Subject: Calibration robot for chip testers, with its cart

Hello,

We service chip testers on our customers' test floors and build our own field equipment. We need a calibration robot, with its cart. It docks on the test head, touches every channel's pins in turn with a measuring probe, and records the timing. We would build 40 a year.

The pins fill a field 400 mm front to back and 350 mm wide, centred on the docking face. Each channel has a signal pin between two ground pins, at 2.54 mm pitch. Their free tips lie 14.2 mm below the docking pins' axis and must be pressed in by 1.4 mm, centred within 0.5 mm. Going to a channel up to 50 mm away and touching it should take no more than 1 s. If power fails, the probe must leave the pins by itself. Probes wear, and we change them on site without opening the case.

The test head catches 10 mm docking pins on the robot's sides, at the middle and 130 mm before and behind it. The outer two on the left and the middle one on the right end 350.5 mm from the centre line; the outer two on the right end at 320.5 mm. Allow 200 N on any pin.

Two engineers lift the robot across, so it may weigh 35 kg at most, and the grips at either end must bear 300 N. With its cart it must pass an 800 mm door, stand no higher than 1,100 mm and weigh under 120 kg. The cart also stows four calibration boards, small accessories and a 10 kg tool bag.

It runs indoors from a 230 V outlet, on 500 W at most. The mains electronics must fit a 19-inch rack to EIA-310, so that we can swap them.

This is a premium tool: reliability comes before price. Our maker is a small sheet-metal and machining workshop. There is no money for moulds or dies, and one fitter builds each robot.

Regards,
Field equipment, service department

---

## What the test head and the lift ask for

The probe must cover 400 × 350 mm, so I plan 460 × 400 mm between end switches. It hovers 6.6 mm over the free pins and presses them 1.4 mm, which makes an 8 mm stroke. Nothing is machined by the probe, so stiffness matters less than parallel, square guides and low moving mass.

The load cases are 300 N on either end's grips, 200 N at the tip of a docking pin, and the bridge running into its buffers. The 35 kg limit keeps the power electronics in the cart, in the rack that the customer wants anyway.

## Keeping the motors off the bridge

| Choice | Taken | Alternative, and why it loses |
|---|---|---|
| X and Y drive | One H-shaped belt, both motors on the frame | A motor on the bridge adds 1.1 kg to about 4 kg and needs an 8 mm cable in the chain. At 7.6 cable diameters the bend is R61; the chain then tops out at 61 + 122 + 15 = 198 mm, and the cover's underside is at 190.5 |
| Probe stroke | Push solenoid, return spring | A motor and screw need a third controller, and a self-locking screw leaves the probe on the pins when power fails |
| Frame | One 20 mm plate | Bolted profiles put joints between the rail seats, which the fitter must then set |

Both motors turning alike move the carriage; turning against each other, they move the bridge.

## Belt pull, and where it goes

A 20-tooth, 3 mm pitch pulley has a pitch radius of 9.55 mm. At 0.67 N m each, the motors give 2 × 0.67 / 0.00955 = 140 N. Moving 4 kg at 10 m/s² takes 40 N, which leaves 100 N for drag in guides and chains.

The belt is tensioned to 135 N. At its peak each motor adds or removes 120 N, so a run carries 15 to 255 N; the belt is bought for 290 N.

- **Drive shafts.** A pulley can see 255 + 135 = 390 N, too much for a motor's own bearings. Each pulley has its own 8 mm shaft in a 608 and a 688 bearing, and a bellows coupling passes only torque. Bending is 390 × 18.5 / 50 = 144 MPa, reversing every turn, so the shafts are tempered 42CrMo4.
- **Bridge guides.** Driving the carriage pulls the bridge's ends in opposite directions: 240 N × 0.255 m = 61 N m at peak. Two 15 mm ball blocks, 500 mm apart, share it. That twist is the price of the H belt.
- **Rail lengths.** X needs 468 + 61 = 529 mm and has 560. Y needs 408 + 59 = 467 mm and has 470.
- **Overrun.** From 250 mm/s the switch, 5 ms of delay and braking use about 3 mm of the 4 mm before the buffers. The X and Y switches' rollers are passed sideways and never act as stops.

## Down by solenoid, up by spring

The return spring has a rate of about 0.27 N/mm. Compressed 22 mm it lifts with 6 N against the slide's 2.3 N; at the bottom it gives 8 N. The solenoid starts with 20 N and is held at 12 V with 16 N. A hydraulic damper sets the speed, and its threaded body is the down stop, so the fitter sets the depth with a screwdriver.

Raised, the pin heads sit 2.4 mm inside the frame's underside. The probe is located by two dowels and hangs on two screws that are reached from below through the frame's window. A set screw frees its fibre.

Three fixed light spots and that fibre let the robot find its own position relative to the frame.

## A frame that is also the docking face

The frame plate carries the rail seats, the 428 × 500 mm window and the docking pins. Both rail seats are cut in one set-up, with 2 mm shoulders, so the rails are pushed into place rather than measured in.

The docking pins are pressed 20 mm into the plate's edges. Bending at the root is 200 × 52 / 98 = 106 MPa, about half the yield of 303 stainless steel.

Milled straps tie the handles to the plate. In the rear tube, 300 N at mid span gives 300 × 324 / 4 / 1155 = 21 MPa. The front handle is in two halves, which leaves room for the cable conduit between them.

## The cart and its power drawer

The robot rests on top of the cart, with its handles 850 mm above the floor. Ramps lead it onto the rests, and two spring plungers lock it. Below are the power drawer, an open shelf, a tilting accessory bin in front and four pairs of board grooves behind.

The drawer stops about 430 mm out. Its three DC fuses and the trunk connector then stand clear of the cart and are reached without lifting the lid.

## Materials and processes for 40 a year

| Pieces | Material | Process | What it asks of the shape |
|---|---|---|---|
| Base frame, bridge | Aluminium 6061-T6, stress-relieved plate | Milled (routed) | Rounded pocket corners, shoulders cut with the seats |
| Mounts, carriage, stops, straps | Aluminium 6061-T6 | Milled | Few set-ups |
| Drive shafts, idler pins | Alloy steel 42CrMo4 | Turned, blackened | Shoulders for bearings; the finish leaves the fits alone |
| Docking pins | Stainless steel 303 | Turned, flats milled | Collar as depth stop |
| Robot's case, drawer tray and lids | Aluminium 5052-H32 | Laser and brake | Reliefs at corners |
| Cart's body and panels | Steel DC01, 1.5 and 2 mm | Laser and brake, powder coat | Clinch nuts; carcass spot-welded |
| Corner pads | PA12 | Nylon powder printing | No mould for the winged shape |
| Drawer runners, pin housing | Acetal | Milled | Plain blocks |
| Board guides | ABS | Milled from bar | Groove as wide as a 5 mm cutter, bevelled edges |

Guides, motors, solenoid, damper, belt, switches, castors, connectors and power units are bought.

## Wires across two moving axes

Two cable chains of R38 carry the probe cable, carriage cable, coax and fibre, each in its own lane. The thickest is 5 mm. A 42-pole trunk joins the drawer to the robot; clamps at both ends take the pull.

The red button, undocking or a hung processor opens a contactor and drops the solenoid. The motor brakes then close and the spring lifts the probe.

## Order of building

1. Docking pins, light spots and rails go on the frame.
2. The bridge, with idlers and carriage, is built on the bench and screwed to its guide blocks.
3. Motors, belt and chains follow, then the probe and boards.
4. End panels, handles and side covers close the case.
5. The cart and drawer are built apart. The trunk is plugged in before the top cover goes on.

## Check against the brief

| Target | Verdict |
|---|---|
| Field 400 × 350 mm | Met: 460 × 400 |
| Centred within 0.5 mm | To be tested; the encoder resolves 60 / 4000 = 0.015 mm |
| 50 mm and touch in 1 s | About 0.6 s: 0.2 to move, 0.16 down, 0.2 up; to be timed |
| 1.4 mm press | Met by the stroke, 8 − 6.6 = 1.4 mm; set at the damper. Held, the solenoid has 16 + 2.3 − 10 = 8 N left, after the return spring and the damper's own spring, for the three pins, whose force is to be confirmed |
| Timing recorded | Not shown: the probe has a comparator chip on a 50 ohm line, but its timing error is still to be worked out, and the customer must be asked how much is allowed |
| Probe leaves on power failure | Met: 6 to 8 N of spring against 2.3 N |
| Probe changed on site, case closed | To be tested; its screws are reached from below, but its plugs sit on top of its board. If a hand can't free them through the window, their leads must be lengthened below the slide's clamps |
| Docking positions; 200 N a pin | Met: 298.5 + 52 = 350.5 mm and 298.5 + 22 = 320.5 mm; 106 MPa, about half the yield |
| Robot 35 kg | About 30 kg estimated; to be weighed |
| Lifted across by two engineers | Missed: the trunk is too short to follow the whole lift |
| 300 N on either end's grips | Rear tube 21 MPa; the front posts hang on a 3 mm panel, so both ends are to be load-tested |
| 800 mm door | Met: 701 mm over the docking pins |
| 1,100 mm high | Met: 960 |
| 120 kg in all | 95 to 103 kg estimated; to be weighed |
| Four boards, accessories, tool bag | Accessories met; the shelf's opening is 450 mm wide and about 220 mm high, and the grooves take boards just under 500 mm wide, so the bag's and the boards' sizes are to be confirmed |
| 230 V, 500 W | Fused branches of 5 + 5 + 4 A at 24 V allow 336 W; input to be measured |
| 19-inch rack | Met in three rack units, but for two stop screws whose heads reach 2 mm lower and must be replaced by heads at most 1.7 mm high: 482.6 mm panel on EIA-310 holes; the body stands 129 mm high behind an 87 mm panel |
| No moulds or dies; one fitter | Met on moulds and dies: the board guides, which as an extruded profile could need a die of their own, are milled from ABS bar, with a groove 5 mm wide and 9 mm deep; building time not costed |

Weak spots that stay open: the Y chain's bend passes the side cover by 7 mm, which is to be tried at full speed. At the motors' peak one belt run falls to 15 N, so the tension must be checked in service; below 120 N that run goes slack, and the interval between checks has to be set from that.

## A trunk too short for the lift

The conduit is only about 1.5 m long, so the cart must park close to the head, and a snatch on it can make the two engineers drop the robot. Before release, the conduit and its three cables must be lengthened to follow the whole lift with slack, and the spare length kept off the floor. Two things have to be worked out: the length, from the height of the customers' test heads and the way that the engineers take to them, and a holder for the spare loops that doesn't kink the conduit or block the drawer and the bin. The model still lacks the longer conduit and cables, and a place for their spare length.

design.py (build123d, millimetres) builds the pieces and their assembly, and ends with product, the parts list, where each made piece names the folder of its shop programs. Its other words: bodies: what moves as one, the first standing still; joins: how the copies of a body hold; joints: a tree, each at 0 in the pose drawn; stops: copies that meet at the end of a range; couples: gears, screws, belts and cables; followers: pushed along until they touch; springs: their two ends; cables: drawn only; order: each copy with the way it comes from, and how far; show: about six seconds of the product at work; yearly: how many are made in a year; spec: the ratings, loads, sizes and flows of such a product; drives: what moves each axis; tools: tool points with their payload. Part 1 of 6:

FILE: design.py
"""Calibration robot of a chip tester: an H-belt gantry with a solenoid probe, in a case, on its cart."""

import math
from functools import cache

from build123d import *


# ---------------------------------------------------------------- sheet, screws, directions
THIN, THICK = 1.5, 2
CORNER_GAP = 0.5
PITCH = {2: 0.4, 2.5: 0.45, 3: 0.5, 4: 0.7, 5: 0.8, 6: 1, 8: 1.25}
CLEAR = {2: 2.4, 2.5: 2.9, 3: 3.4, 4: 4.5, 5: 5.5, 6: 6.6, 8: 9}
SINK = {3: 6.5, 4: 8, 5: 9.5, 6: 11, 8: 15}
CLINCH_HOLE = {3: 4.2, 4: 5.4, 5: 6.4}
UP, DOWN, RIGHT, LEFT, BACK, FRONT = (0, 0, 1), (0, 0, -1), (1, 0, 0), (-1, 0, 0), (0, 1, 0), (0, -1, 0)
BOTH = (-1, 1)
LEAD_D, CABLE_D, HARNESS_D = 5, 8, 9  # what the three sizes of P-clamp grip; a clamp is listed by its cable's place and the angle toward its screw
P_CLAMP = (8, 1, 5)  # its width, its thickness, and from the cable's side to the screw

# ---------------------------------------------------------------- cart (heights from the floor)
CART_X, CART_Y = 300, 420  # half width, half depth
DECK_Z = 140
DECK_X, DECK_Y = CART_X - THIN, CART_Y - 2
SKIRT, SKIRT_END, SKIRT_X, SKIRT_TAPER = 20, 10, 284, (175, 205)
DECK_RIM, RIM_SCREW_Z, WALL_SCREW_YS, WALL_TOP_YS = 25, 14, (-330, 0, 330), (-150, 150)
WALL_Z0, WALL_Z1, COLUMN = 135, 710, 53
WALL_H = WALL_Z1 - WALL_Z0
NOTCH_X, NOTCH_Z = 257, 284
FRAME_X, FRAME_Y, FRAME_FLANGE = 258, 413.5, 30
FRAME_H = WALL_Z1 - THIN - DECK_Z
FLANGE_SCREW_X = 276
SHELF_Z, SHELF_Y0, SHELF_Y1, SHELF_LIP = 312, -407, 335, 18
BULKHEAD_Y, BULKHEAD_H = -41, SHELF_Z - SHELF_LIP - DECK_Z
GRIP_NOTCH = (66, 77, 11)
RACK_U, RACK_UNITS, RACK_HOLE_X, RACK_OPEN_X = 44.45, 8, 232.5, 225  # EIA-310
RACK_FRONT, RACK_REAR, UPRIGHT_LEG = -405, 305, 30
UPRIGHT_H = RACK_U * RACK_UNITS
RACK_HOLES = [u * RACK_U + z for u in range(RACK_UNITS) for z in (6.35, RACK_U / 2, RACK_U - 6.35)]
RAIL_HOLES, EAR_HOLE = (RACK_HOLES[15], RACK_HOLES[17]), RACK_HOLES[19]
PLATFORM_Z, PLATFORM_X, APRON = 725, 244, 55
PLATFORM_HOLE, PLATFORM_HOLE_XS, PLATFORM_HOLE_Y, PILOT_XS = 30, (-132, 0, 132), 396, (55, 75)
SPACER_D, SPACER_Z, SPACER_YS = 12, 696, (-402, 0, 402)
SPACER_L = FRAME_X - PLATFORM_X
EARTH_Y, EARTH_XS = 290, (47, -56)
GUIDE_ZS, GUIDE_Y0, GUIDE_Y1, GUIDE_W, GUIDE_H, GROOVE = (150, 172, 204, 252), -40, 410, 17, 16, (5, 9)
GUIDE_SCREW_YS = (10, 360)
CASTOR_X, CASTOR_Y, CASTOR_H, TRAIL, WHEEL_D, WHEEL_W = 247, 375, 126, 40, 100, 32
CASTOR_TURNS = {(-1, -1): -90, (1, -1): -90, (1, 1): 195, (-1, 1): 230}
HUB_CAP_D, HUB_CAP_T, HUB_CAP_SEAT = 17, 3, 21
STEM_D, STEM_L = 12, 15
PAD_L, PAD_W, PAD_T, PAD_SCREW = 84, 50, 12, FLANGE_SCREW_X - CASTOR_X
DOOR_W, DOOR_H, DOOR_T, DOOR_RETURN, DOOR_GAP, DOOR_SWING = 570, 573, 20, 10, 2, 110
DOOR_Y, DOOR_Z = CART_Y + DOOR_GAP + DOOR_T, WALL_Z0 + DOOR_H / 2
HINGE_X, HINGE_Y, HINGE_ZS, HINGE_L, HINGE_KNOB = 279, 435, (228, 575), 100, 62
HINGE_SCREW, LEAF_SCREW, LEAF_T = (-11, 44), (-22, 25), 4.5
LATCH_X, LATCH_Z, LATCH_W, LATCH_H, LATCH_THROW = -226, 464, 36, 96, 10
LATCH_CUT, LATCH_SCREW, LATCH_THREAD = (32, 68), 42, 7.5
KEEPER_X, KEEPER_L, KEEPER_SCREW_X, KEEPER_PITCH = -271, 118, -259, 102
STRIKER = (-269, 688)
BIN_Y, BIN_Z, BIN_X, BIN_R, BIN_HEEL, BIN_TILT = -405, 158, 239, 134, 12, 65
STUD_D, STUD_L, JOURNAL_D, JOURNAL_L, JOURNAL_PLAY = 20, FRAME_X - BIN_X - 1, 8, 5, 0.5
STOP_R, STOP_ANGLE = 70, 78
FOAM_T, POCKET_DEPTH = 30, 20
FOAM_POCKETS = [(-192, 49, 42, 90), (-127, 19, 170, 30), (32, 97, 200, 38)]  # middle, length, width
ROD_X, ROD_YS, ROD_D, ROD_L = 57, (53, 65), 10, 298
FITTING_XS, GAUGE_XS, FITTING_Y, FITTING_L, FITTING_W, GAUGE_W = (-6, 43, 92), (148, 187), 21, 42, 21, 18
SPARE_BOX, CHIP_BAG, FUSE_BAG = (-122, 19, 54, 30, 20), (-192, 27.5, 48, 42, 22), (93, 97, 76, 38, 14)

# ---------------------------------------------------------------- power drawer (from the lower middle of its panel's back)
DRAWER_Z = 536
PANEL_W, PANEL_X, PANEL_H, EAR_Z = 482.6, 220, 87, (47, 82)  # EIA-310, 19 inch
EAR_SCREW_Z = SHELF_Z + EAR_HOLE - DRAWER_Z
TRAY_X, TRAY_L, TRAY_RETURN, LID_LOW, LID_HIGH, LID_STEP = 213, 645, 16, 81, 129, 300  # the returns, and where the deck steps up to the lid
LID_SCREW_X, LID_SCREWS = 204, ((40, LID_LOW), (270, LID_LOW), (340, LID_HIGH), (610, LID_HIGH))
VENT_XS, VENT_L, VENT_W = (-100, 0, 100), 33, 4
PANEL_VENT_X, PANEL_VENT_L, PANEL_VENT_ZS = -60, 74, (51.5, 61.5, 71.5)
INLET_X, INLET_Z, INLET_CUT, INLET_SCREW = -177, 42, (27, 40), 26
PULL_XS, PULL_Z = (-131, 172), 41
FOOT_X, FOOT_Z = 188, 15
TRUNK_X, TRUNK_Z = -60, 105.5
# the trunk's connector, a heavy-duty rectangular one of size 10 B
TRUNK_FLANGE, TRUNK_HOLES, TRUNK_CUT, TRUNK_SEAT, TRUNK_BACK, TRUNK_INSERT = (100, 43, 4), (83, 32), (65, 35), 25, 14, (57, 27, 12)
HOOD, HOOD_WALL, HOOD_THREAD, HOOD_LUG, HOOD_SCREW_X, TRUNK_D = (73, 43, 70), 3, 12, (12, 8), 44, 17.4
FUSE_XS, FUSE_D, FUSE_L = (25, 55, 85), 12, 30
GUARD_X, GUARD_W, GUARD_Y, GUARD_H = 184, 56, 55, 48
SUPPLY_AT, SUPPLY = (125, 500), (127, 230, 41)
CONTROLLER_XS, CONTROLLER_Y, CONTROLLER = (-135, -20), 520, (100, 150, 45)
TERMINAL_AT, TERMINAL, CONTACTOR_AT, CONTACTOR = (-5, 385), (70, 30, 24), (-135, 390), (60, 70, 45)
MAINS_CLAMPS = [((INLET_X, 150), 0), ((-60, 195), -90), ((70, 195), -90), ((165, 250), 180), ((165, 320), 180)]
BOOT_YS, BOOT_WALL, BOOT_SPOUT, BOOT_ROOM = (8, 64), 2.5, (14, 8, -6), (25, 37.5)
INLET_STUD_AT, TRAY_STUD_AT, REAR_STUD_AT, LID_STUD_AT, PANEL_STUD_AT = (-150, 110), (-110, 110), (110, 345), (30, 420), (-90, 16)  # earth studs
TRAY_FLANGE, FLANGE_STUD_X, FLANGE_STUD_ZS = 19, 202, (15, 66)
SLIDE_X, SLIDE_H, SLIDE_LEDGE, SLIDE_LIP, BRACKET_H = 219.5, 44, 21, 5.5, 47
SLIDE_L, SLIDE_TONGUE, BRACKET_LEG, BRACKET_SCREW_YS, BRACKET_SLOT = 704, (12, 35), 50, (20, 40), 11
RUNNER, RUNNER_Y, RUNNER_SCREW, RUNNER_GROOVE, PULL_OUT_STOP = (5.5, 40, 39), 620, (11, 13), (10, 2.5), (193, 470)

# ---------------------------------------------------------------- XYZ unit (heights from the top of its base frame)
UNIT_Z, UNIT_X, UNIT_Y = 760, 300, 390
BASE_X, BASE_Y, BASE_T = UNIT_X - THIN, 386, 20
REBATE_X, REBATE_Y, LEDGE_T = 239, 340, 6
BASE_NOTCH_XS, BASE_NOTCH = (-131, 0, 131), (44, 30, 5)
WINDOW_X, WINDOW_Y = 214, 250
END_X, END_H = 255, 180
END_T, END_FLANGE, END_FLANGE_X = 3, 20, 170
END_SCREW_X, END_SCREW_Y = 95, 378
TOP_X, TOP_Z, TOP_LIP, LIP_HOLE_X = 258, 192, 11, 229
STRIP_X0, STRIP_X1, STRIP_Y = 151, 257, 387
STRIP_STUDS = ((175, 300), (240, 300))
PANE_X, PANE_W, PANE_L = 225, 25, 290
SIDE_W = 44
SIDE_SCREW_YS, SIDE_SKIRT_Y = (-300, -65, 65, 300), 330
GRILLE_X, GRILLE_L, GRILLE_HOLE, GRILLE_PITCH, GRILLE_ROWS = 277, 580, 3, 6, 4
STRAP_X, STRAP_W, STRAP_T, STRAP_R = 197, 40, 12, 3.5
STRAP_FOOT, STRAP_HEAD, FOOT_T, HEAD_T = 34, 17, 10, 7
STRAP_SCREW_Y, STRAP_SCREW_ZS, PAD_SCREW_Y, PAIR = 25, (30, 150), 8, 10
BUMPER_T, BUMPER_L, BUMPER_WING = 8, 28, 20
HANDLE_Z, HANDLE_BOLT_X, TUBE_D, TUBE_WALL, TUBE_OUT = 90, 204, 30, 2, 33
BRACKET_REACH, BOLT_SEAT = 42, 19
SOCKET, POST_SOCKET, SOCKET_D = 15, 12, TUBE_D + 0.3
POST_X0, POST_W, POST_H = 22, 19, 35
GLAND_Z, CONDUIT_D, CONDUIT_BORE, CORRUGATION = 96, 32, 24, 5
ANCHOR_X, ANCHOR_YS, ANCHOR_Z, ANCHOR_EAR, ANCHOR_LIP = 165, (16, 54), 78, (24, 42, 22), 12  # the trunk's bracket inside the front panel
TRUNK_CLAMPS = [((0, 42), 0), *(((s * x, 44), -90) for s in BOTH for x in (80, 150))]
BUTTON_Z, BUTTON_PITCH, BUTTON_HOLE, BUTTON_PLATE = 150, 30, 22.3, (98, 66)  # IEC 60947-5-1, 22 mm
BUTTON_POSTS = [(s * x, z) for s in BOTH for x, z in ((74, 171), (94, 139))]
BUTTON_BOARD, BUTTON_BOARD_Z, BUTTON_POST_L = (200, 46), 154, 25
CABLE_Z, CABLE_PLATE, BOND = 12, (42, 23), (24, 47)
DOCK_D, DOCK_Z, DOCK_YS, DOCK_L, STUB_L, DOCK_NOSE = 10, -10, (-130, 0, 130), 52, 22, 16
DOCK_COLLAR, DOCK_SHANK, DOCK_PRESS = 12, 20, 0.04
REST_X0, REST_X1, REST_IN, REST_Y, REST_L, REST_H, REST_WALL = 204, 239, 218.5, 404, 44, 40, 17
REST_T = UNIT_Z - BASE_T - BUMPER_T - PLATFORM_Z
REST_SCREWS = ((212, 30), (231, 30))
REST_LEAD, REST_LEAD_ANGLE = 17, 30  # the ramp on the wall's inner face
LOCK_X, LOCK_Z = 230, -11
LOCK_PIN, LOCK_PULL, LOCK_HOLE = 23.5, 9, 8  # the hole is wide enough for the unit's play between the rests

# ---------------------------------------------------------------- gantry, probe and boards
X_TRAVEL, Y_TRAVEL, Z_TRAVEL = 230, 200, 8  # X and Y to each side of the middle, where the end switches are touched
OVERRUN = 4  # from there to the buffers; a stop from 250 mm/s takes 0.5 to trip, 1.3 for 5 ms of delay and 1.1 to brake
X_END, Y_END = X_TRAVEL + OVERRUN, Y_TRAVEL + OVERRUN
PROBE_Y = -64  # the probe's pins ahead of the bridge
RAIL_X, X_RAIL_Y = 250, 58
DATUM, RAIL_SEAT, RAIL_RIB = 2, (18, 574), (460, 3)  # rails and blocks are pushed against milled shoulders of this height
# ball rails: width, height, length, hole pitch, screw, counterbore; blocks: width, length, underside, top, holes across and along, screw, thread
X_RAIL, X_BLOCK = (15, 15, 560, 60, 4, 5.3), (34, 61, 4.3, 28, 26, 26, 4, 5)  # HGR15, HGH15
Y_RAIL, Y_BLOCK = (15, 10, 470, 40, 3, 4.5), (32, 59, 4, 16, 25, 25, 3, 4)  # MGN15, MGN15H
Z_RAIL, Z_BLOCK = (9, 6.5, 55, 20, 3, 3.5), (20, 29, 2, 10, 15, 10, 3, 3)  # MGN9, MGN9C
BRIDGE_Z, BEAM_W, BEAM_H, BRIDGE_X, BRIDGE_PAD = X_BLOCK[3] - DATUM, 36, 30, 270, (39, 100, 10)
BEAM_TOP = BRIDGE_Z + BEAM_H
BEAM_POCKET, SPOT_FACE = (440, 24, 19), 4.5
BELT_Z, BELT_W, BELT_PITCH, TEETH = 45, 9, 3, 20  # HTD 3M
BELT_LAND, BELT_BACK, BELT_TOOTH = 0.38, 0.85, 1.17
PITCH_R = TEETH * BELT_PITCH / (2 * math.pi)
PULLEY_X, MOTOR_Y, TAIL_Y = 265, -265, 372
IDLER_D, IDLER_RIM, IDLER_L, GROOVE_D, GROOVE_DEPTH, TOOTH_TIP_R = 30, 33, 13, 2, 1.3, 0.3  # 30 is the least for the back of this belt
FLANGE_D, FLANGE_T, FLANGE_BORE, FLANGE_PRESS = 22, 1.5, 15.5, 0.04
IDLER_R = IDLER_D / 2 + BELT_BACK
PLATE_BACK, PLATE_T, PLATE_X, PLATE_Z, NECK_X, NECK_Z, PLATE_SCREW_X = -28, 8, 36, (32, 98), 18, 56, 30  # the neck passes between the idlers
IDLER_X, IDLER_Y = PULLEY_X - PITCH_R - IDLER_R, IDLER_D / 2 - PLATE_BACK
PIN_Z, PIN_SEAT = BRIDGE_Z + BRIDGE_PAD[2], 6
BEARING, SHAFT_BEARING, TAIL_BEARING = (5, 13, 4), (8, 22, 7), (8, 16, 5)  # 695, 608, 688
IDLER_SEAT, IDLER_BORE = BEARING[1] - 0.01, 11
UTILITY_DOWEL_SEAT, GUIDE_SEAT, PROBE_DOWEL_SEAT, PLATE_DOWEL_SEAT = 2.48, 3.98, 1.98, 2.98  # press fits for ISO 2338 pins
PLATE_DOWEL_HOLE = 3.02  # a slip fit
MOTOR_Z, MOTOR_W, MOTOR_HOLES, MOTOR_PILOT, SHAFT_D = 80, 56.4, 47.14, 38.1, 8  # NEMA 23
MOTOR_L, BRAKE_L, ENCODER_L, SHAFT_L, SHAFT_FLAT = 56, 28, 10, 15, 0.5
MOUNT_WALL, MOUNT_FOOT, MOUNT_SCREW = (-37, -27), (-59, 10), (18, -48)
MOUNT_SHELF, ARM_END, ARM_ZS, ARM_BOSS, SHAFT_BORE, SHAFT_BORE_Z, RETAINER_X = 6, 16, (20, 30), 24, 19, 10.5, 14.5
TAIL_FLOOR, TAIL_HOLE = 2.5, 13
SHAFT_ZS, SHAFT_COLLAR, SHAFT_FLAT_Z, SEAT_PLAY = (3, 63), 10, 32, 0.01  # the outer rings slide into their seats
BELLOWS_D, BELLOWS_L, BELLOWS_HUB, BELLOWS_SCREW, BELLOWS_Z = 25, 24, 9, 5, 53
TENSION_Y, TENSION_BLOCK, TENSION_Z = -71, (32, 10, 12), 5
STOP_BLOCK, STOP_SCREW, BUFFER_T = (34, 14), 8, 3
STOP_X, X_STOP_H, Y_STOP_H, TONGUE_T, TONGUE_X, X_BUFFER_Z, Y_BUFFER_Z = 253, 37, 31, 6, 8.5, 32, 19
X_STOP = X_END + BRIDGE_PAD[1] / 2 + BUFFER_T + STOP_BLOCK[1] / 2
SADDLE_X, SADDLE_T, SADDLE_Z, SADDLE_RIB, PLATE_DOWEL_X = 36, 8, BEAM_TOP + Y_BLOCK[3], (40, 3), 20
Y_STOP = Y_END + SADDLE_X + BUFFER_T + STOP_BLOCK[1] / 2
# Subminiature switches with a roller lever. From the holes, the roller's crown is free at 17.5, trips at 14.5 and bottoms at 13.1; every cam holds it at 13.6.
SWITCH_HOLES, SWITCH_T, SWITCH_GAP, COMMON, MAKE, BREAK = 9.5, 6.4, 13.6, -8, 0, 8
LEVER_PIVOT, LEVER, ROLLER, LEVER_FREE, LEVER_PRESSED = (-8, 8.2), (14.5, 2.5), (4.8, 3.2), 18, 2
CAM_L, CAM_ANGLE, CAM_TRIP, ROLLER_AHEAD = 12, 20, 2.9, 6.2  # at the trip the roller is 2.9 short of the ramp's top, and 6.2 along its switch
CAM_RISE = CAM_L * math.tan(math.radians(CAM_ANGLE))
SWITCH_POST, SWITCH_POST_SCREW, Y_SWITCH_AT = (24, 10, 28), 6, (26, -12)
X_SWITCH_AT = (BRIDGE_X + SWITCH_GAP, X_TRAVEL + BRIDGE_PAD[1] / 2 - CAM_L + CAM_TRIP - ROLLER_AHEAD)
PLATE_FRONT = PLATE_BACK - PLATE_T
CLAMP, CLAMP_SCREW = (2 * NECK_X, 6, 24), (13.5, 8)
LEDGE_X, LEDGE_Z, LEDGE_Y, WING_X, WING_Y = (14, PLATE_X), (58, 68), -56, 22, -45
Z_RAIL_Z, Z_BLOCK_Z, Z_RIB, SLIDE_SHOULDER, LEAD_CLAMP_X = 63.5, 68, (2.5, 1.5), (2.5, 57), 25.5
SLIDE_BACK, SLIDE_T, SLIDE_W, HEAD_Z, HEAD_X, HEAD_Y = PLATE_FRONT - Z_BLOCK[3], 5.2, 24, (86, 96), (-28, 43), (-58, -38)
SOLENOID_Y, SOLENOID_D, SOLENOID_L, CORE_D, SOLENOID_SCREW_X = -52, 32, 50, 14, 11
SHELF_T, SHELF_H, SHELF_XS, SHELF_LEG = 6, 22, (-18, 16), 10
COUPLING_D, COUPLING_L, COUPLING_THREAD = 10, 16, 5
DAMPER_D, DAMPER_L, DAMPER_ROD = 8, 40, 2.5
SPRING_D, SPRING_WIRE, SPRING_COILS, SPRING_FREE, SPRING_SEAT = 8, 0.6, 12, 43, 3  # 6 N up, 8.2 N down
SPRING_L = HEAD_Z[0] - LEDGE_Z[1] + SPRING_SEAT
BOARD_T, PROBE_Z, PROBE_XS, PROBE_SPAN, ARM_T = 1.6, 22, (-25, 29), (-40, 16), 8  # the probe's sizes count from its signal pin
PROBE_SCREW_X, PROBE_DOWEL, HOUSING_T, PROBE_SINK, NOSE, NOSE_Z = 17, (17, 10), 8, 3.5, (14, 11), -13
CONTACT_Z = -25.6  # here the tester's spring pins, pressed in 1.4, meet the utility board's lands and the lowered probe's heads
TIP_Z = CONTACT_Z + Z_TRAVEL
CONTACT_PITCH, CONTACT_D, CONTACT_HEAD, CONTACT_L, RECEPTACLE_D, RECEPTACLE_TAIL = 2.54, 1.3, 2, 33, 1.7, 1
CHIP_Y, CHIP, SINK_W, SINK_H, SINK_FOOT, FAN_H, FAN_HOLES = -22, (10, 1.2), 25, 10, (5, 2), 10, 20  # TQFP-44
FIBRE_AT, FIBRE_D, FERRULE_D, FERRULE_L = (25, -28), 2.2, 3, 16
FERRULE_HOLE, FERRULE_SCREW_L, SPOT_FIBRE_R = FERRULE_D + 0.1, 10, 15  # a slip fit, its set screw, and the bends of the light spots' fibres
LIGHT_SPOTS = [((-165, -258), -90), ((220, -258), 180), ((220, 185), 180)]  # place, and the way that its holder points; the fibre passes each by 5 or more
SPOT_BLOCK, SPOT_SCREWS, SPOT_NOSE, SPOT_CLAMP, LIGHT_TIP = (12, 37, 5), (-13, -22), 10, 5, (-2, 13)
LEAD_X, LEAD_Y, FIBRE_X, FIBRE_YS = 292, -363, 224, (-268, -281)  # where leads and fibres lie on the base frame
CLIP, CARRIAGE_CLIP = (12, 8, 3.5), (8, 8, 3.5)
# Energy chains of 20 pitch, and their end brackets. The radius is 7.6 diameters of the thickest cable, and each is longer than half its travel, its bend and two links.
CHAIN_W, CHAIN_H, CHAIN_WAY, CHAIN_R, CHAIN_END, CHAIN_FLOOR, CHAIN_SCREW = 31.5, 15, 25, 38, 14, 2, 6
LANES = {"carriage": 9, "reference": 3, "fibre": -3, "probe": -9}  # side by side, with a divider between each two
CHAIN_X, X_CHAIN_L, X_CHAIN_START = -279.5, 400, 8  # its links begin at this y of the bridge, and under it at mid travel
CHAIN_Y, Y_CHAIN_L, Y_CHAIN_START, CHAIN_TRAY, TRAY_LEFT = 36, 380, 14, (19, 55), -250  # its links begin at this x of the bridge and of the carriage
TROUGH_XS, TROUGH_YS, TROUGH_H, TROUGH_FOOT, TROUGH_SCREW_YS, ACCESS_D = (-296, -263), (-17, 335), 61, 24, (25, 175, 320), 7
MAST_W, MAST_SCREW, MAST_CLAMP_Z, BRACKET_XS, BRACKET_YS = 22, 6, 96, (-18, -14, 15), (-10, 18)
HARNESS_X, HARNESS_Y, COUPLER_AT, COUPLER_L = -287, -286.5, (0, -330), 30
BASE_CLAMPS = [(COUPLER_AT, 0), ((-225, HARNESS_Y), -90), ((HARNESS_X, -215), 0), ((HARNESS_X, -95), 0)]
TROUGH_CLAMP, TRAY_CLAMPS, BRACKET_CLAMP = ((HARNESS_X, -10), 0), [((x, CHAIN_Y), 90) for x in (-170, -70)], ((-21.5, -3), 0)
SUPPORT_AT, SUPPORT_BOARD, SUPPORT_Z, BOARD_EDGE = (-95, -326), (150, 84), 10, 5
UTILITY_AT, UTILITY_BOARD, UTILITY_WINDOW = (70, -300), (70, 34), (44, 24)
FIBRE_BOX_AT, FIBRE_BOX, FIBRE_PORTS = (165, -335), (44, 50, 24), (-15, -5, 5, 15)
# sockets, in their boards' own places
SUPPORT_PLUGS = {"power": (66, -20), "data": (66, 2), "fibre": (66, 21), "calibration": (50, -33), "reference": (37, -33), "buttons": (16, -34), "utility": (36, 34),
                 "probe": (-38, 34), "carriage": (-66, 19), "x front": (-66, -2), "x rear": (-66, -19), "contactor": (-58, -35)}
BUTTON_PLUG, UTILITY_PLUG, PROBE_PLUG, FAN_PLUG, COAX_PLUG = (58, -8), (0, 0), (-19, -22), (19, -15), (17.5, -24.4)


# ================================================================ features
def plan(z):
    return Plane.XY.offset(z)


def front(y):
    """Its sketches are x, z; they extrude toward the viewer."""
    return Plane.XZ.offset(-y)


def side(x):
    """Its sketches are y, z; they extrude to the right."""
    return Plane.YZ.offset(x)


def spots(way, points, frame=Pos()):
    """Places on a face that looks this way."""
    return [frame * Plane(origin=p, z_dir=way).location for p in points]


def polar(r, angle):
    return r * math.cos(math.radians(angle)), r * math.sin(math.radians(angle))


def four(x, y, z=0, at=(0, 0)):
    return [(at[0] + i * x, at[1] + j * y, z) for i in BOTH for j in BOTH]


def level(points, z):
    return [(p[0], p[1], z) for p in points]


def on(y, points):
    return [(x, y, z) for x, z in points]


def outline(plane, *corners):
    """A sketch through corners (u, v) or (u, v, radius)."""
    with BuildSketch(plane) as sketch:
        with BuildLine():
            Polyline(*(c[:2] for c in corners), close=True)
        make_face()
        for u, v, radius in (c for c in corners if len(c) == 3):
            fillet(sketch.vertices().sort_by_distance((u, v, 0))[0], radius)
    return sketch.sketch


def folded(plane, t, *path):
    """The section of a folded sheet. One face follows the path, the metal lies on its left, and bends have the inside radius t."""
    ways = [(Vector(b) - Vector(a)).normalized() for a, b in zip(path, path[1:])]
    near, far = [], []
    for point, a, b in zip(path, [ways[0], *ways], [*ways, ways[-1]]):
        turn = round(a.cross(b).Z)
        shift = (a + b if turn else a) * t
        radii = {1: [(2 * t,), (t,)], -1: [(t,), (2 * t,)], 0: [(), ()]}[turn]
        near.append((*point, *radii[0]))
        far.append((point[0] - shift.Y, point[1] + shift.X, *radii[1]))
    return outline(plane, *near, *reversed(far))


def pad(sketch, plane, amount, mode=Mode.ADD):
    extrude(sketch, amount=amount, dir=plane.z_dir, mode=mode)


def profile(plane, amount, *corners, mode=Mode.ADD):
    """Sketches an outline on the plane and extrudes it."""
    pad(outline(plane, *corners), plane, amount, mode)


def fold(plane, amount, t, *path):
    """Sketches a folded section on the plane and extrudes it."""
    pad(folded(plane, t, *path), plane, amount)


def block(xs, ys, zs, radius=0, mode=Mode.ADD):
    """A rectangle between limits, extruded upward; its upright edges may be rounded."""
    (x0, x1), (y0, y1), (z0, z1), r = sorted(xs), sorted(ys), sorted(zs), (radius,) * bool(radius)
    profile(plan(z0), z1 - z0, (x0, y0, *r), (x1, y0, *r), (x1, y1, *r), (x0, y1, *r), mode=mode)


def pocket(xs, ys, zs, radius=0):
    block(xs, ys, zs, radius, Mode.SUBTRACT)


def about(middle, size):
    return middle - size / 2, middle + size / 2


def turned(*corners, plane=Plane.XZ, axis=Axis.Z, mode=Mode.ADD):
    """Revolves a half section of (radius, height) corners."""
    revolve(outline(plane, *corners), axis, mode=mode)


def boss(way, points, d, height):
    with Locations(*spots(way, points)):
        Cylinder(d / 2, height, align=(Align.CENTER, Align.CENTER, Align.MIN))


def drill(way, points, d, depth):
    """Holes into the face that looks this way."""
    with Locations(*spots(way, points)):
        Cylinder(d / 2, depth, align=(Align.CENTER, Align.CENTER, Align.MAX), mode=Mode.SUBTRACT)


def tap(way, points, m, depth):
    """Blind threads, drilled three pitches deeper."""
    drill(way, points, m - PITCH[m], depth + 3 * PITCH[m])
    drill(way, points, m, depth)


def counterbore(way, points, m, depth, sunk):
    drill(way, points, CLEAR[m], depth)
    drill(way, points, SINK[m], sunk)


def countersink(way, points, m, depth):
    """For ISO 10642 heads."""
    with Locations(*spots(way, points)):
        CounterSinkHole(CLEAR[m] / 2, 1.12 * m, depth, 90)


def slots(plane, points, length, width, depth, angle=0):
    with BuildSketch(plane) as sketch:
        with Locations(*points):
            SlotOverall(length, width, rotation=angle)
    pad(sketch.sketch, plane, depth, Mode.SUBTRACT)


def hexagon(plane, flats, height, angle=0, mode=Mode.ADD):
    with BuildSketch(plane) as sketch:
        RegularPolygon(flats / 2, 6, major_radius=False, rotation=angle)
    pad(sketch.sketch, plane, height, mode)


def pan(plane, length, width, depth, t, open_edge=False):
    """A sheet under the plane with flanges folded down and closed corners; open_edge leaves the flange at -y off."""
    u, v, zone = length / 2, width / 2, 2 * t
    start = -v if open_edge else zone - v
    ends = Plane(plane.origin, plane.x_dir, -plane.y_dir)
    sides = Plane(plane.origin, plane.y_dir, plane.x_dir)
    fold(ends.offset(zone - v), v - zone - start, t, (u, -depth), (u, 0), (-u, 0), (-u, -depth))
    fold(sides.offset(zone - u), 2 * (u - zone), t, (v, -depth), (v, 0), (-v, 0), *[(-v, -depth)] * (not open_edge))
    reach = u - t - CORNER_GAP
    for s in BOTH:
        profile(sides.offset(s * u), -s * t, (-v, -zone), (v, -zone), (v, -depth), (-v, -depth))
        if s > 0 or not open_edge:
            profile(ends.offset(-s * v), s * t, (-reach, -zone), (reach, -zone), (reach, -depth), (-reach, -depth))


# ================================================================ standard parts
CAP_HEAD = {2: (3.8, 1.5), 2.5: (4.5, 2), 3: (5.5, 2.5), 4: (7, 3), 5: (8.5, 4), 6: (10, 5), 8: (13, 6)}  # across, key
BUTTON_HEAD = {3: (5.7, 1.65, 2), 4: (7.6, 2.2, 2.5), 5: (9.5, 2.75, 3), 6: (10.5, 3.3, 4)}  # across, high, key
NUT = {3: (5.5, 2.4), 4: (7, 3.2), 8: (13, 6.8)}
WASHER = {4: (4.3, 9, 0.8), 5: (5.3, 10, 1)}  # bore, across, thick
TOOTHED_WASHER = 0.8
CLINCH = {3: (6.3, 1.5), 4: (7.9, 2), 5: (8.7, 2)}


@cache
def make_fastener(name):
    kind, size = name.split()
    m, length = (*map(float, size.lstrip("M").split("x")), 0)[:2]
    shank = [(0, -length), (0.38 * m, -length), (m / 2, 0.12 * m - length)]
    with BuildPart() as part:
        if kind == "ISO4762":
            d, key = CAP_HEAD[m]
            turned(*shank, (m / 2, 0), (d / 2, 0), (d / 2, 0.9 * m), (0.45 * d, m), (0, m))
            hexagon(plan(m), key, -0.55 * m, mode=Mode.SUBTRACT)
        elif kind == "ISO7380":
            d, high, key = BUTTON_HEAD[m]
            turned(*shank, (m / 2, 0), (d / 2, 0), (d / 2, 0.15 * high), (0.45 * d, 0.4 * high), (0.22 * d, high), (0, high))
            hexagon(plan(high), key, -0.6 * high, mode=Mode.SUBTRACT)
        elif kind == "ISO10642":
            turned(*shank, (m / 2, -0.62 * m), (1.12 * m, 0), (0, 0))
            hexagon(plan(0), BUTTON_HEAD[m][2], -0.44 * m, mode=Mode.SUBTRACT)
        elif kind == "ISO4026":
            turned(*shank, (m / 2, 0), (0, 0))
            hexagon(plan(0), m / 2, -0.39 * length, mode=Mode.SUBTRACT)
        elif kind == "ISO4032":
            hexagon(plan(0), *NUT[m])
            drill(DOWN, [(0, 0, 0)], m, NUT[m][1])
        elif kind == "ISO7089":
            bore, d, t = WASHER[m]
            turned((bore / 2, 0), (d / 2, 0), (d / 2, t), (bore / 2, t))
        elif kind == "CLINCH":
            d, high = CLINCH[m]
            shank_r = CLINCH_HOLE[m] / 2
            turned((m / 2, -0.9), (shank_r, -0.9), (shank_r, 0), (d / 2, 0), (d / 2, high), (m / 2, high))
        elif kind == "STUD":
            turned((0, 0), (m / 2, 0), (m / 2, length - 0.12 * m), (0.38 * m, length), (0, length))
        elif kind == "ISO2338":
            turned((0, 0), (0.4 * m, 0), (m / 2, 0.1 * m), (m / 2, length - 0.1 * m), (0.4 * m, length), (0, length))
        elif kind == "FOOT":
            turned((0, 0), (m / 2, 0), (0.42 * m, -length), (0, -length))
        elif kind == "DIN6799":
            turned((m / 2, 0), (4.5, 0), (4.5, 0.7), (m / 2, 0.7))
            pocket((1, 5), about(0, 3.4), (0, 0.7))
    return part.part


@cache
def make_lock_nut(m, flats, high):
    with BuildPart() as part:
        hexagon(plan(0), flats, high)
        drill(DOWN, [(0, 0, 0)], m, high)
    return part.part


@cache
def make_bearing_ring(size, outer):
    bore, outside, width = size
    race = bore / 2 + 0.16 * (outside - bore)
    r0, r1 = (race + 0.05, outside / 2) if outer else (bore / 2, race)
    with BuildPart() as part:
        turned((r0, 0), (r1, 0), (r1, width), (r0, width))
    return part.part


@cache
def make_toothed_nut(m):
    """A nut with a captive toothed washer, which locks it and bites through to the metal."""
    flats, high = NUT[m]
    with BuildPart() as part:
        boss(UP, [(0, 0, 0)], flats + 1.4, TOOTHED_WASHER)
        hexagon(plan(TOOTHED_WASHER), flats, high)
        drill(DOWN, [(0, 0, 0)], m, TOOTHED_WASHER + high)
    return part.part


@cache
def make_hex_post(length, male):
    with BuildPart() as part:
        hexagon(plan(0), 5.5, length)
        drill(UP, [(0, 0, length)], 3, 7)
        if male:
            boss(DOWN, [(0, 0, 0)], 3, 6)
        else:
            drill(DOWN, [(0, 0, 0)], 3, 7)
    return part.part


@cache
def make_p_clamp(d):
    """From under its cable, which runs along y."""
    w, t, reach = P_CLAMP
    with BuildPart() as part:
        boss(BACK, [(0, -w / 2, d / 2 + t)], d + 2 * t, w)
        block((0, d / 2 + reach + w / 2), about(0, w), (0, 2 * t))
        drill(BACK, [(0, w / 2, d / 2 + t)], d, w)
        drill(DOWN, [(d / 2 + reach, 0, 0)], CLEAR[3], 2 * t)
    return part.part


def clamp_screws(clamps, d, z):
    """Where the screws of these P-clamps stand."""
    return [tuple(Vector(*at, z) + polar(d / 2 + P_CLAMP[2], angle)) for at, angle in clamps]


# ================================================================ cart
CASTOR_SCREWS = [(i * CASTOR_X + s * PAD_SCREW, j * CASTOR_Y) for i in BOTH for j in BOTH for s in BOTH]
BIN_STUDS = [(BIN_Y, BIN_Z), (BIN_Y + polar(STOP_R, STOP_ANGLE)[0], BIN_Z + polar(STOP_R, STOP_ANGLE)[1])]


@cache
def make_cart_base():
    with BuildPart() as part:
        fold(side(-SKIRT_X), 2 * SKIRT_X, THICK, (DECK_Y, -SKIRT), (DECK_Y, 0), (-DECK_Y, 0), (-DECK_Y, -SKIRT))
        flat = DECK_Y - 2 * THICK
        fold(front(flat), 2 * flat, THICK, (-DECK_X, DECK_RIM), (-DECK_X, -THICK), (DECK_X, -THICK), (DECK_X, DECK_RIM))
        for s in BOTH:
            # the skirts step up over the castors
            profile(front(DECK_Y), 2 * DECK_Y, (s * SKIRT_TAPER[0], -SKIRT), (s * SKIRT_TAPER[1], -SKIRT_END), (s * SKIRT_X, -SKIRT_END), (s * SKIRT_X, -SKIRT), mode=Mode.SUBTRACT)
            # a notch lets the driver at the bin's pivot screw
            pocket((s * (DECK_X - THICK), s * DECK_X), (-DECK_Y, BIN_Y + 9), (BIN_Z - DECK_Z - 8, DECK_RIM))
            drill((s, 0, 0), [(s * DECK_X, y, RIM_SCREW_Z) for y in WALL_SCREW_YS], CLINCH_HOLE[4], THICK)
        drill(UP, [(x, y, 0) for x, y in CASTOR_SCREWS], CLEAR[6], THICK)
        drill(UP, four(CASTOR_X, CASTOR_Y), STEM_D + 2, THICK)
    return part.part


@cache
def make_castor_pad():
    # takes the castor's stem under the deck
    with BuildPart() as part:
        block(about(0, PAD_L), about(0, PAD_W), (0, PAD_T), 6)
        drill(DOWN, [(0, 0, 0)], STEM_D, PAD_T)
        drill(DOWN, [(s * PAD_SCREW, 0, 0) for s in BOTH], 6, PAD_T)
    return part.part


@cache
def make_side_frame(hand):
    with BuildPart() as part:
        pan(Plane(origin=(0, 0, FRAME_H / 2), x_dir=BACK, z_dir=LEFT), 2 * FRAME_Y, FRAME_H, FRAME_FLANGE, THIN)
        drill(DOWN, [(FLANGE_SCREW_X - FRAME_X, s * CASTOR_Y, 0) for s in BOTH], CLEAR[6], THIN)
        drill(UP, [(FLANGE_SCREW_X - FRAME_X, y, FRAME_H) for y in WALL_TOP_YS], CLINCH_HOLE[4], THIN)
        drill(LEFT, [(0, y, SPACER_Z - DECK_Z) for y in SPACER_YS] + [(0, y, z - DECK_Z) for y, z in BIN_STUDS], CLEAR[5], THIN)
        drill(LEFT, [(0, y, z - DECK_Z) for y in GUIDE_SCREW_YS for z in GUIDE_ZS], CLEAR[3], THIN)
        if hand < 0:
            mirror(about=Plane.YZ, mode=Mode.REPLACE)
    return part.part


@cache
def make_shelf():
    length = SHELF_Y1 - SHELF_Y0
    top, bottom, deep = GRIP_NOTCH
    with BuildPart() as part:
        pan(Plane(origin=(0, 0, 0), x_dir=BACK, z_dir=UP), length, 2 * FRAME_X, SHELF_LIP, THIN)
        profile(front(length / 2), THIN, (-bottom, -SHELF_LIP), (-top, deep - SHELF_LIP), (top, deep - SHELF_LIP), (bottom, -SHELF_LIP), mode=Mode.SUBTRACT)
    return part.part


@cache
def make_bulkhead():
    """The back of the board store; it braces the carcass sideways."""
    with BuildPart() as part:
        pan(Plane(origin=(0, 0, BULKHEAD_H / 2), x_dir=LEFT, z_dir=BACK), 2 * FRAME_X, BULKHEAD_H, SHELF_LIP, THIN)
    return part.part


@cache
def make_upright():
    with BuildPart() as part:
        fold(plan(-UPRIGHT_H / 2), UPRIGHT_H, THICK, (RACK_OPEN_X - FRAME_X, 0), (0, 0), (0, UPRIGHT_LEG))
        drill(FRONT, [(RACK_HOLE_X - FRAME_X, 0, z - UPRIGHT_H / 2) for z in RACK_HOLES], CLINCH_HOLE[5], THICK)
    return part.part


@cache
def make_platform():
    with BuildPart() as part:
        pan(Plane(origin=(0, 0, 0), x_dir=BACK, z_dir=UP), 2 * CART_Y, 2 * PLATFORM_X, APRON, THICK)
        for s in BOTH:
            drill(UP, [(x, s * PLATFORM_HOLE_Y, 0) for x in PLATFORM_HOLE_XS], PLATFORM_HOLE, THICK)
            drill(UP, [(-s * x, s * PLATFORM_HOLE_Y, 0) for x in PILOT_XS], CLEAR[4], THICK)
            drill(UP, [(i * x, s * (REST_Y - y), 0) for i in BOTH for x, y in REST_SCREWS], CLEAR[5], THICK)
            drill((s, 0, 0), [(s * PLATFORM_X, y, SPACER_Z - PLATFORM_Z) for y in SPACER_YS], CLEAR[5], THICK)
        drill(UP, [(EARTH_XS[1], EARTH_Y, 0)], 4, THICK)
    return part.part


@cache
def make_platform_spacer():
    r = SPACER_D / 2
    with BuildPart() as part:
        turned((2.5, 0), (r - 0.5, 0), (r, 0.5), (r, SPACER_L - 0.5), (r - 0.5, SPACER_L), (2.5, SPACER_L))
    return part.part


@cache
def make_wall(hand):
    """Drawn as the right wall, from the foot of its outer face."""
    with BuildPart() as part:
        pan(Plane(origin=(0, 0, WALL_H / 2), x_dir=BACK, z_dir=RIGHT), 2 * CART_Y, WALL_H, COLUMN, THIN, open_edge=True)
        pocket((-COLUMN, NOTCH_X - CART_X), (CART_Y - THIN, CART_Y), (0, NOTCH_Z - WALL_Z0))
        drill(RIGHT, [(0, y, DECK_Z + RIM_SCREW_Z - WALL_Z0) for y in WALL_SCREW_YS], CLEAR[4], THIN)
        drill(UP, [(FLANGE_SCREW_X - CART_X, y, WALL_H) for y in WALL_TOP_YS], CLEAR[4], THIN)
        drill(BACK, [(hand * x - CART_X, CART_Y, z - WALL_Z0) for x, z in COLUMN_SCREWS[hand]], CLINCH_HOLE[4], THIN)
        if hand < 0:
            mirror(about=Plane.YZ, mode=Mode.REPLACE)
    return part.part


COLUMN_SCREWS = {
    1: [(HINGE_X + HINGE_SCREW[0], z + s * HINGE_SCREW[1]) for z in HINGE_ZS for s in BOTH],
    -1: [*((KEEPER_SCREW_X, LATCH_Z + s * KEEPER_PITCH / 2) for s in BOTH), STRIKER],
}
LEAF_SCREWS = [(HINGE_X + LEAF_SCREW[0], z + s * LEAF_SCREW[1]) for z in HINGE_ZS for s in BOTH]


@cache
def make_door():
    """From the middle of its outer face."""
    x, z, zone = DOOR_W / 2, DOOR_H / 2, 2 * THIN
    with BuildPart() as part:
        pan(Plane(origin=(0, 0, 0), x_dir=LEFT, z_dir=BACK), DOOR_W, DOOR_H, DOOR_T - zone, THIN)
        for s in BOTH:
            fold(side(zone - x), 2 * (x - zone), THIN, *[(-2 * zone, s * z), (-DOOR_T, s * z), (-DOOR_T, s * (z - DOOR_RETURN))][::s])
            # the side returns stop short of the corners, to let the punch in
            fold(plan(2 * DOOR_T - z), 2 * (z - 2 * DOOR_T), THIN, *[(s * (x - DOOR_RETURN), -DOOR_T), (s * x, -DOOR_T), (s * x, -2 * zone)][::s])
        for hinge in HINGE_ZS:
            notch = (hinge - DOOR_Z - HINGE_L / 2 - 4, hinge - DOOR_Z + HINGE_KNOB + 2)
            pocket((x - zone, x), (-DOOR_T, 0), notch)
            pocket((x - DOOR_RETURN, x), (-DOOR_T, -THIN), notch)
        pocket(about(LATCH_X, LATCH_CUT[0]), (-THIN, 0), about(LATCH_Z - DOOR_Z, LATCH_CUT[1]))
        drill(BACK, [(LATCH_X, 0, LATCH_Z - DOOR_Z + s * LATCH_SCREW) for s in BOTH], CLEAR[3], THIN)
        drill(BACK, [(u, 0, v - DOOR_Z) for u, v in LEAF_SCREWS], CLEAR[4], THIN)
    return part.part


@cache
def make_hinge_frame():
    """The leaf on the column, with the pin and its knob; about the pin's middle."""
    seat = CART_Y - HINGE_Y
    with BuildPart() as part:
        block((-17, 4), (seat, seat + 3), about(0, HINGE_L))
        for s in BOTH:
            block((-1.5, 1.5), (seat, 0), (s * 38, s * HINGE_L / 2))
            boss((0, 0, s), [(0, 0, s * 38)], 8, HINGE_L / 2 - 38)
        turned((0, -52), (2, -52), (2, HINGE_KNOB - 5), (3, HINGE_KNOB - 5), (3, HINGE_KNOB, 2), (0, HINGE_KNOB))
        drill(FRONT, [(HINGE_SCREW[0], seat, s * HINGE_SCREW[1]) for s in BOTH], CLEAR[4], 3)
    return part.part


@cache
def make_hinge_leaf():
    skin = DOOR_Y - THIN - HINGE_Y
    with BuildPart() as part:
        profile(front(skin), LEAF_T, (0, -37.9), (-30, -32, 3), (-30, 32, 3), (0, 37.9))
        boss(UP, [(0, 0, -37.9)], 8, 75.8)
        drill(UP, [(0, 0, 38)], 4.1, 76)
        drill(BACK, [(LEAF_SCREW[0], skin, s * LEAF_SCREW[1]) for s in BOTH], 4, LEAF_T)
    return part.part


@cache
def make_latch_case():
    """From the middle of its cut-out, on the door's outer face."""
    with BuildPart() as part:
        block(about(0, LATCH_W), (-19, -THIN), about(0, LATCH_H))
        fillet(part.edges().group_by(Axis.Y)[0], 3)
        block(about(0, LATCH_CUT[0] - 0.4), (-THIN, 1), about(0, LATCH_CUT[1] - 0.4))
        pocket((-14, 14), (-8, 1), (-32, 32))
        drill(BACK, [(0, -THIN, s * LATCH_SCREW) for s in BOTH], 3, LATCH_THREAD)
        pocket((-LATCH_W / 2, 14), (-15.1, -7), (-10.1, 10.1))
    return part.part


@cache
def make_latch_bolt():
    with BuildPart() as part:
        profile(plan(-10), 20, (-40, -15), (-40, -13), (-37, -11), (-4, -11), (-4, -8), (6, -8), (6, 1), (14, 1), (14, -15))
    return part.part


@cache
def make_keeper():
    with BuildPart() as part:
        fold(plan(-KEEPER_L / 2), KEEPER_L, THIN, (0, 16), (0, 0), (19, 0))
        pocket((0, THIN), (6.5, 11.5), about(0, 24))
        drill(FRONT, [(KEEPER_SCREW_X - KEEPER_X, 0, s * KEEPER_PITCH / 2) for s in BOTH], CLEAR[4], THIN)
    return part.part


@cache
def make_board_guide():
    """Milled from bar: its groove is as wide as the cutter, and its edges are bevelled."""
    z, (width, depth) = GUIDE_H / 2, GROOVE
    with BuildPart() as part:
        half = [(0, z), (3 - GUIDE_W, z), (-GUIDE_W, z - 3), (-GUIDE_W, width / 2 + 1), (1 - GUIDE_W, width / 2), (depth - GUIDE_W, width / 2)]
        profile(front((GUIDE_Y1 - GUIDE_Y0) / 2), GUIDE_Y1 - GUIDE_Y0, *half, *((x, -v) for x, v in reversed(half)))
        drill(RIGHT, [(0, y - (GUIDE_Y0 + GUIDE_Y1) / 2, 0) for y in GUIDE_SCREW_YS], 3, GUIDE_W - depth)
    return part.part


@cache
def make_castor_stem():
    with BuildPart() as part:
        turned((0, 106), (8, 106), (8, 120), (22, 120), (22, CASTOR_H), (STEM_D / 2, CASTOR_H), (STEM_D / 2, CASTOR_H + STEM_L), (0, CASTOR_H + STEM_L))
    return part.part

@cache
def make_castor_fork():
    axle = WHEEL_D / 2
    with BuildPart() as part:
        profile(front(25), 50, (-25, 120), (-25, 98, 10), (TRAIL - 6, axle - 30, 15), (TRAIL + 26, axle - 4, 15), (24, 96, 8), (62, 102), (62, 112), (30, 120))
        profile(plan(0), 120, (-25, -25, 24), (-25, 25, 24), (20, 25), (70, 19), (70, -19), (20, -25), mode=Mode.INTERSECT)
        drill(BACK, [(TRAIL, WHEEL_W / 2 + 0.5, axle)], WHEEL_D + 5, WHEEL_W + 1)
        boss(BACK, [(TRAIL, -23.5, axle)], 8, 47)
        for s in BOTH:
            drill((0, s, 0), [(TRAIL, s * (HUB_CAP_SEAT + HUB_CAP_T), axle)], HUB_CAP_D, HUB_CAP_T)
        drill(UP, [(0, 0, 120)], 16.1, 14)
    return part.part


@cache
def make_castor_cap():
    """It covers the axle's rivet."""
    with BuildPart() as part:
        turned((0, 0), (HUB_CAP_D / 2, 0), (HUB_CAP_D / 2, HUB_CAP_T, 1), (0, HUB_CAP_T))
    return part.part


@cache
def make_castor_pedal():
    with BuildPart() as part:
        profile(front(18), 36, (62, 112), (62, 102), (80, 90), (96, 91, 2), (98, 97, 2))
        boss(BACK, [(66 + 7 * k, -17, 110.3 - 2.9 * k) for k in range(5)], 3.6, 34)
    return part.part


@cache
def make_castor_wheel():
    w = WHEEL_W / 2
    with BuildPart() as part:
        half = [(4.05, w + 0.4), (12, w + 0.4), (16, w - 1), (32, w - 1), (34, w - 3), (35, w - 3), (35, w - 1), (37, w - 1)]  # hub, thread guard, and the groove between that and the rim
        turned(*((r, -z) for r, z in half), *reversed(half))
    return part.part


@cache
def make_castor_tyre():
    w = WHEEL_W / 2
    with BuildPart() as part:
        turned((37, -w), (WHEEL_D / 2, -w, 8), (WHEEL_D / 2, w, 8), (37, w))
    return part.part


# ---------------------------------------------------------------- tilting accessory bin, drawn shut about its pivot
FOAM_Z = THICK - BIN_HEEL
FOAM_TOP = FOAM_Z + FOAM_T
FOAM_X, FOAM_END = FRAME_X - STUD_L - JOURNAL_L - 0.5, BIN_R - 4
NEST = 8  # how deep the small tools lie


@cache
def make_bin():
    zone, play = 2 * THICK, math.degrees(JOURNAL_PLAY / 2 / STOP_R)
    with BuildPart() as part:
        fold(side(zone - BIN_X), 2 * (BIN_X - zone), THICK, (-BIN_HEEL, BIN_R), (-BIN_HEEL, -BIN_HEEL), (BIN_R - 1, -BIN_HEEL))
        block(about(0, 2 * BIN_X), (-BIN_HEEL, THICK - BIN_HEEL), (zone - BIN_HEEL, BIN_R))
        fold(front(BIN_R - 1), BIN_R - 1 + BIN_HEEL - zone, THICK, (-BIN_X, 0), (-BIN_X, -BIN_HEEL), (BIN_X, -BIN_HEEL), (BIN_X, 0))
        for s in BOTH:
            with BuildSketch(side(s * BIN_X)):
                Circle(BIN_R)
                with Locations((THICK + CORNER_GAP - BIN_HEEL, zone - BIN_HEEL)):
                    Rectangle(2 * BIN_R, 2 * BIN_R, align=Align.MIN, mode=Mode.INTERSECT)
                with BuildLine():
                    stop_way = CenterArc((0, 0), STOP_R, STOP_ANGLE - BIN_TILT + play, BIN_TILT - 2 * play)
                SlotArc(stop_way, JOURNAL_D, mode=Mode.SUBTRACT)
            extrude(amount=-s * THICK)
            drill((s, 0, 0), [(s * BIN_X, 0, 0)], JOURNAL_D, THICK)
        slots(front(THICK - BIN_HEEL), [(0, BIN_R - 24)], 100, 24, THICK)  # finger hole
    return part.part


@cache
def make_bin_stud():
    r, j, end = STUD_D / 2, (JOURNAL_D - JOURNAL_PLAY) / 2, STUD_L + JOURNAL_L
    with BuildPart() as part:
        turned((0, 0), (r - 0.5, 0), (r, 0.5), (r, STUD_L), (j, STUD_L), (j, end - 0.5), (j - 0.5, end), (0, end))
        tap(DOWN, [(0, 0, 0)], 5, 10)
    return part.part


def fitting_outline(plane, at, less=0):
    x, y = at
    w, l = FITTING_W / 2 - less, FITTING_L / 2 - less
    return outline(plane, (x - 5 + less, y - l, 4), (x + 5 - less, y - l, 4), (x + w + 0.5, y, 10), (x + 5 - less, y + l, 4), (x - 5 + less, y + l, 4), (x - w - 0.5, y, 10))


@cache
def make_foam():
    with BuildPart() as part:
        block((-FOAM_X, FOAM_X), (FOAM_Z + THICK, FOAM_END), (0, FOAM_T), 3)
        for x, y, length, width in FOAM_POCKETS:
            pocket(about(x, length), about(y, width), (FOAM_T - POCKET_DEPTH, FOAM_T), 5)
        for y in ROD_YS:
            pocket(about(ROD_X, ROD_L - 1), about(y, ROD_D - 1.4), (FOAM_T - NEST, FOAM_T), 2.2)
        for x in FITTING_XS:
            pad(fitting_outline(plan(FOAM_T), (x, FITTING_Y), 0.3), plan(FOAM_T), -NEST, Mode.SUBTRACT)
        for x in GAUGE_XS:
            pocket(about(x, GAUGE_W - 0.6), about(FITTING_Y, FITTING_L - 0.6), (FOAM_T - NEST, FOAM_T), 2.2)
    return part.part


@cache
def make_rod():
    r = ROD_D / 2
    with BuildPart() as part:
        turned((0, 0), (r - 1, 0), (r, 1), (r, ROD_L - 1), (r - 1, ROD_L), (0, ROD_L))
    return part.part


@cache
def make_guide_fitting():
    with BuildPart() as part:
        pad(fitting_outline(plan(0), (0, 0)), plan(0), NEST)
        boss(UP, [(0, 0, NEST)], 17, 3)
        block(about(0, 5), about(0, 15), (NEST + 3, NEST + 6), 2)
        drill(UP, [(0, s * 15, NEST) for s in BOTH], CLEAR[4], NEST)
    return part.part


@cache
def make_gauge_block():
    with BuildPart() as part:
        block(about(0, GAUGE_W), about(0, FITTING_L), (0, 12), 2)
        for s in BOTH:
            pocket(about(0, GAUGE_W), (s * 16, s * FITTING_L / 2), (9, 12))
        pocket(about(0, 5), about(0, FITTING_L), (11, 12))
    return part.part


@cache
def make_spare_box():
    with BuildPart() as part:
        block(about(0, SPARE_BOX[2]), about(0, SPARE_BOX[3] + 0.6), (0, SPARE_BOX[4]), 2)
    return part.part


@cache
def make_bag(length, width, height):
    with BuildPart() as part:
        block(about(0, length), about(0, width + 1), (0, height), 6)
        fillet(part.edges().group_by(Axis.Z)[-1], 5)
    return part.part


# ================================================================ power drawer
def unit_screws(at, size):
    """The two threads under a unit in the drawer."""
    return [(at[0] + s * (size[0] / 2 - 15), at[1] + s * (size[1] / 2 - 15), 0) for s in BOTH]


TRAY_SCREWS = [*unit_screws(SUPPLY_AT, SUPPLY), *(p for x in CONTROLLER_XS for p in unit_screws((x, CONTROLLER_Y), CONTROLLER)),
               *unit_screws(TERMINAL_AT, TERMINAL), *unit_screws(CONTACTOR_AT, CONTACTOR)]
LID_SCREW_POINTS = [(s * LID_SCREW_X, y, z) for s in BOTH for y, z in LID_SCREWS]
LID_T = {LID_LOW: THICK, LID_HIGH: THIN}  # the deck and the lid
TRUNK_SCREWS = [p[:2] for p in four(TRUNK_HOLES[0] / 2, TRUNK_HOLES[1] / 2)]
GUARD_SCREWS = [(LID_SCREW_X, LID_SCREWS[0][0]), (2 * GUARD_X - LID_SCREW_X, LID_SCREWS[0][0])]
BOND_AT = (EARTH_XS[0], TRAY_L, LID_HIGH - 14)
FLANGE_STUDS = [(s * FLANGE_STUD_X, z) for s in BOTH for z in FLANGE_STUD_ZS]
BRACKET_X, BRACKET_Z = SLIDE_X + THIN, SHELF_Z + sum(RAIL_HOLES) / 2 - DRAWER_Z
RAIL_SCREW_YS = [s * ((RACK_REAR - RACK_FRONT) / 2 - y) for s in BOTH for y in BRACKET_SCREW_YS]
RUNNER_Z = SLIDE_H / 2
RUNNER_SCREWS = [(RUNNER_Y + s * RUNNER_SCREW[0], RUNNER_Z + RUNNER_SCREW[1]) for s in BOTH]
PULL_OUT_STOPS = [(s * PULL_OUT_STOP[0], PULL_OUT_STOP[1]) for s in BOTH]


@cache
def make_drawer_rail():
    """From the middle of its web's inner face, level with its ledge. The lip holds the drawer's runner down."""
    y, (reach, tongue) = SLIDE_L / 2, SLIDE_TONGUE
    with BuildPart() as part:
        fold(front(y), SLIDE_L, THIN, (-SLIDE_LEDGE, -THIN), (THIN, -THIN), (THIN, SLIDE_H), (-SLIDE_LIP, SLIDE_H))
        for s in BOTH:
            # the front tongue stops a screw under the drawer when that is 430 out
            block((-SLIDE_LEDGE - reach, -SLIDE_LEDGE), (s * (y - tongue), s * y), (-THIN, 0))
        slots(side(0), [(v, BRACKET_Z) for v in RAIL_SCREW_YS], BRACKET_SLOT, CLEAR[4], THIN)
    return part.part


@cache
def make_rail_bracket():
    """From the face of the front upright, at the rail's back; the rail's slots take up the rack's depth."""
    z, tab = BRACKET_H / 2, PANEL_W / 2 - BRACKET_X
    with BuildPart() as part:
        fold(plan(-z), BRACKET_H, THICK, (0, BRACKET_LEG), (0, -THICK), (tab, -THICK))
        fillet(part.edges().filter_by(Axis.Y).group_by(Axis.X)[-1], 4)
        drill(BACK, [(RACK_HOLE_X - BRACKET_X, 0, hole - sum(RAIL_HOLES) / 2) for hole in RAIL_HOLES], CLEAR[5], THICK)
        drill(RIGHT, [(THICK, y, 0) for y in BRACKET_SCREW_YS], CLINCH_HOLE[4], THICK)
    return part.part


@cache
def make_drawer_runner():
    # from the middle of its back, on the tray's side; its groove passes the rail's screws
    (t, length, h), (width, depth) = RUNNER, RUNNER_GROOVE
    with BuildPart() as part:
        block(about(0, length), about(0, h), (0, t), 5)
        pocket(about(0, length), about(BRACKET_Z - RUNNER_Z, width), (t - depth, t))
        countersink(UP, [(s * RUNNER_SCREW[0], RUNNER_SCREW[1], t) for s in BOTH], 4, t)
    return part.part
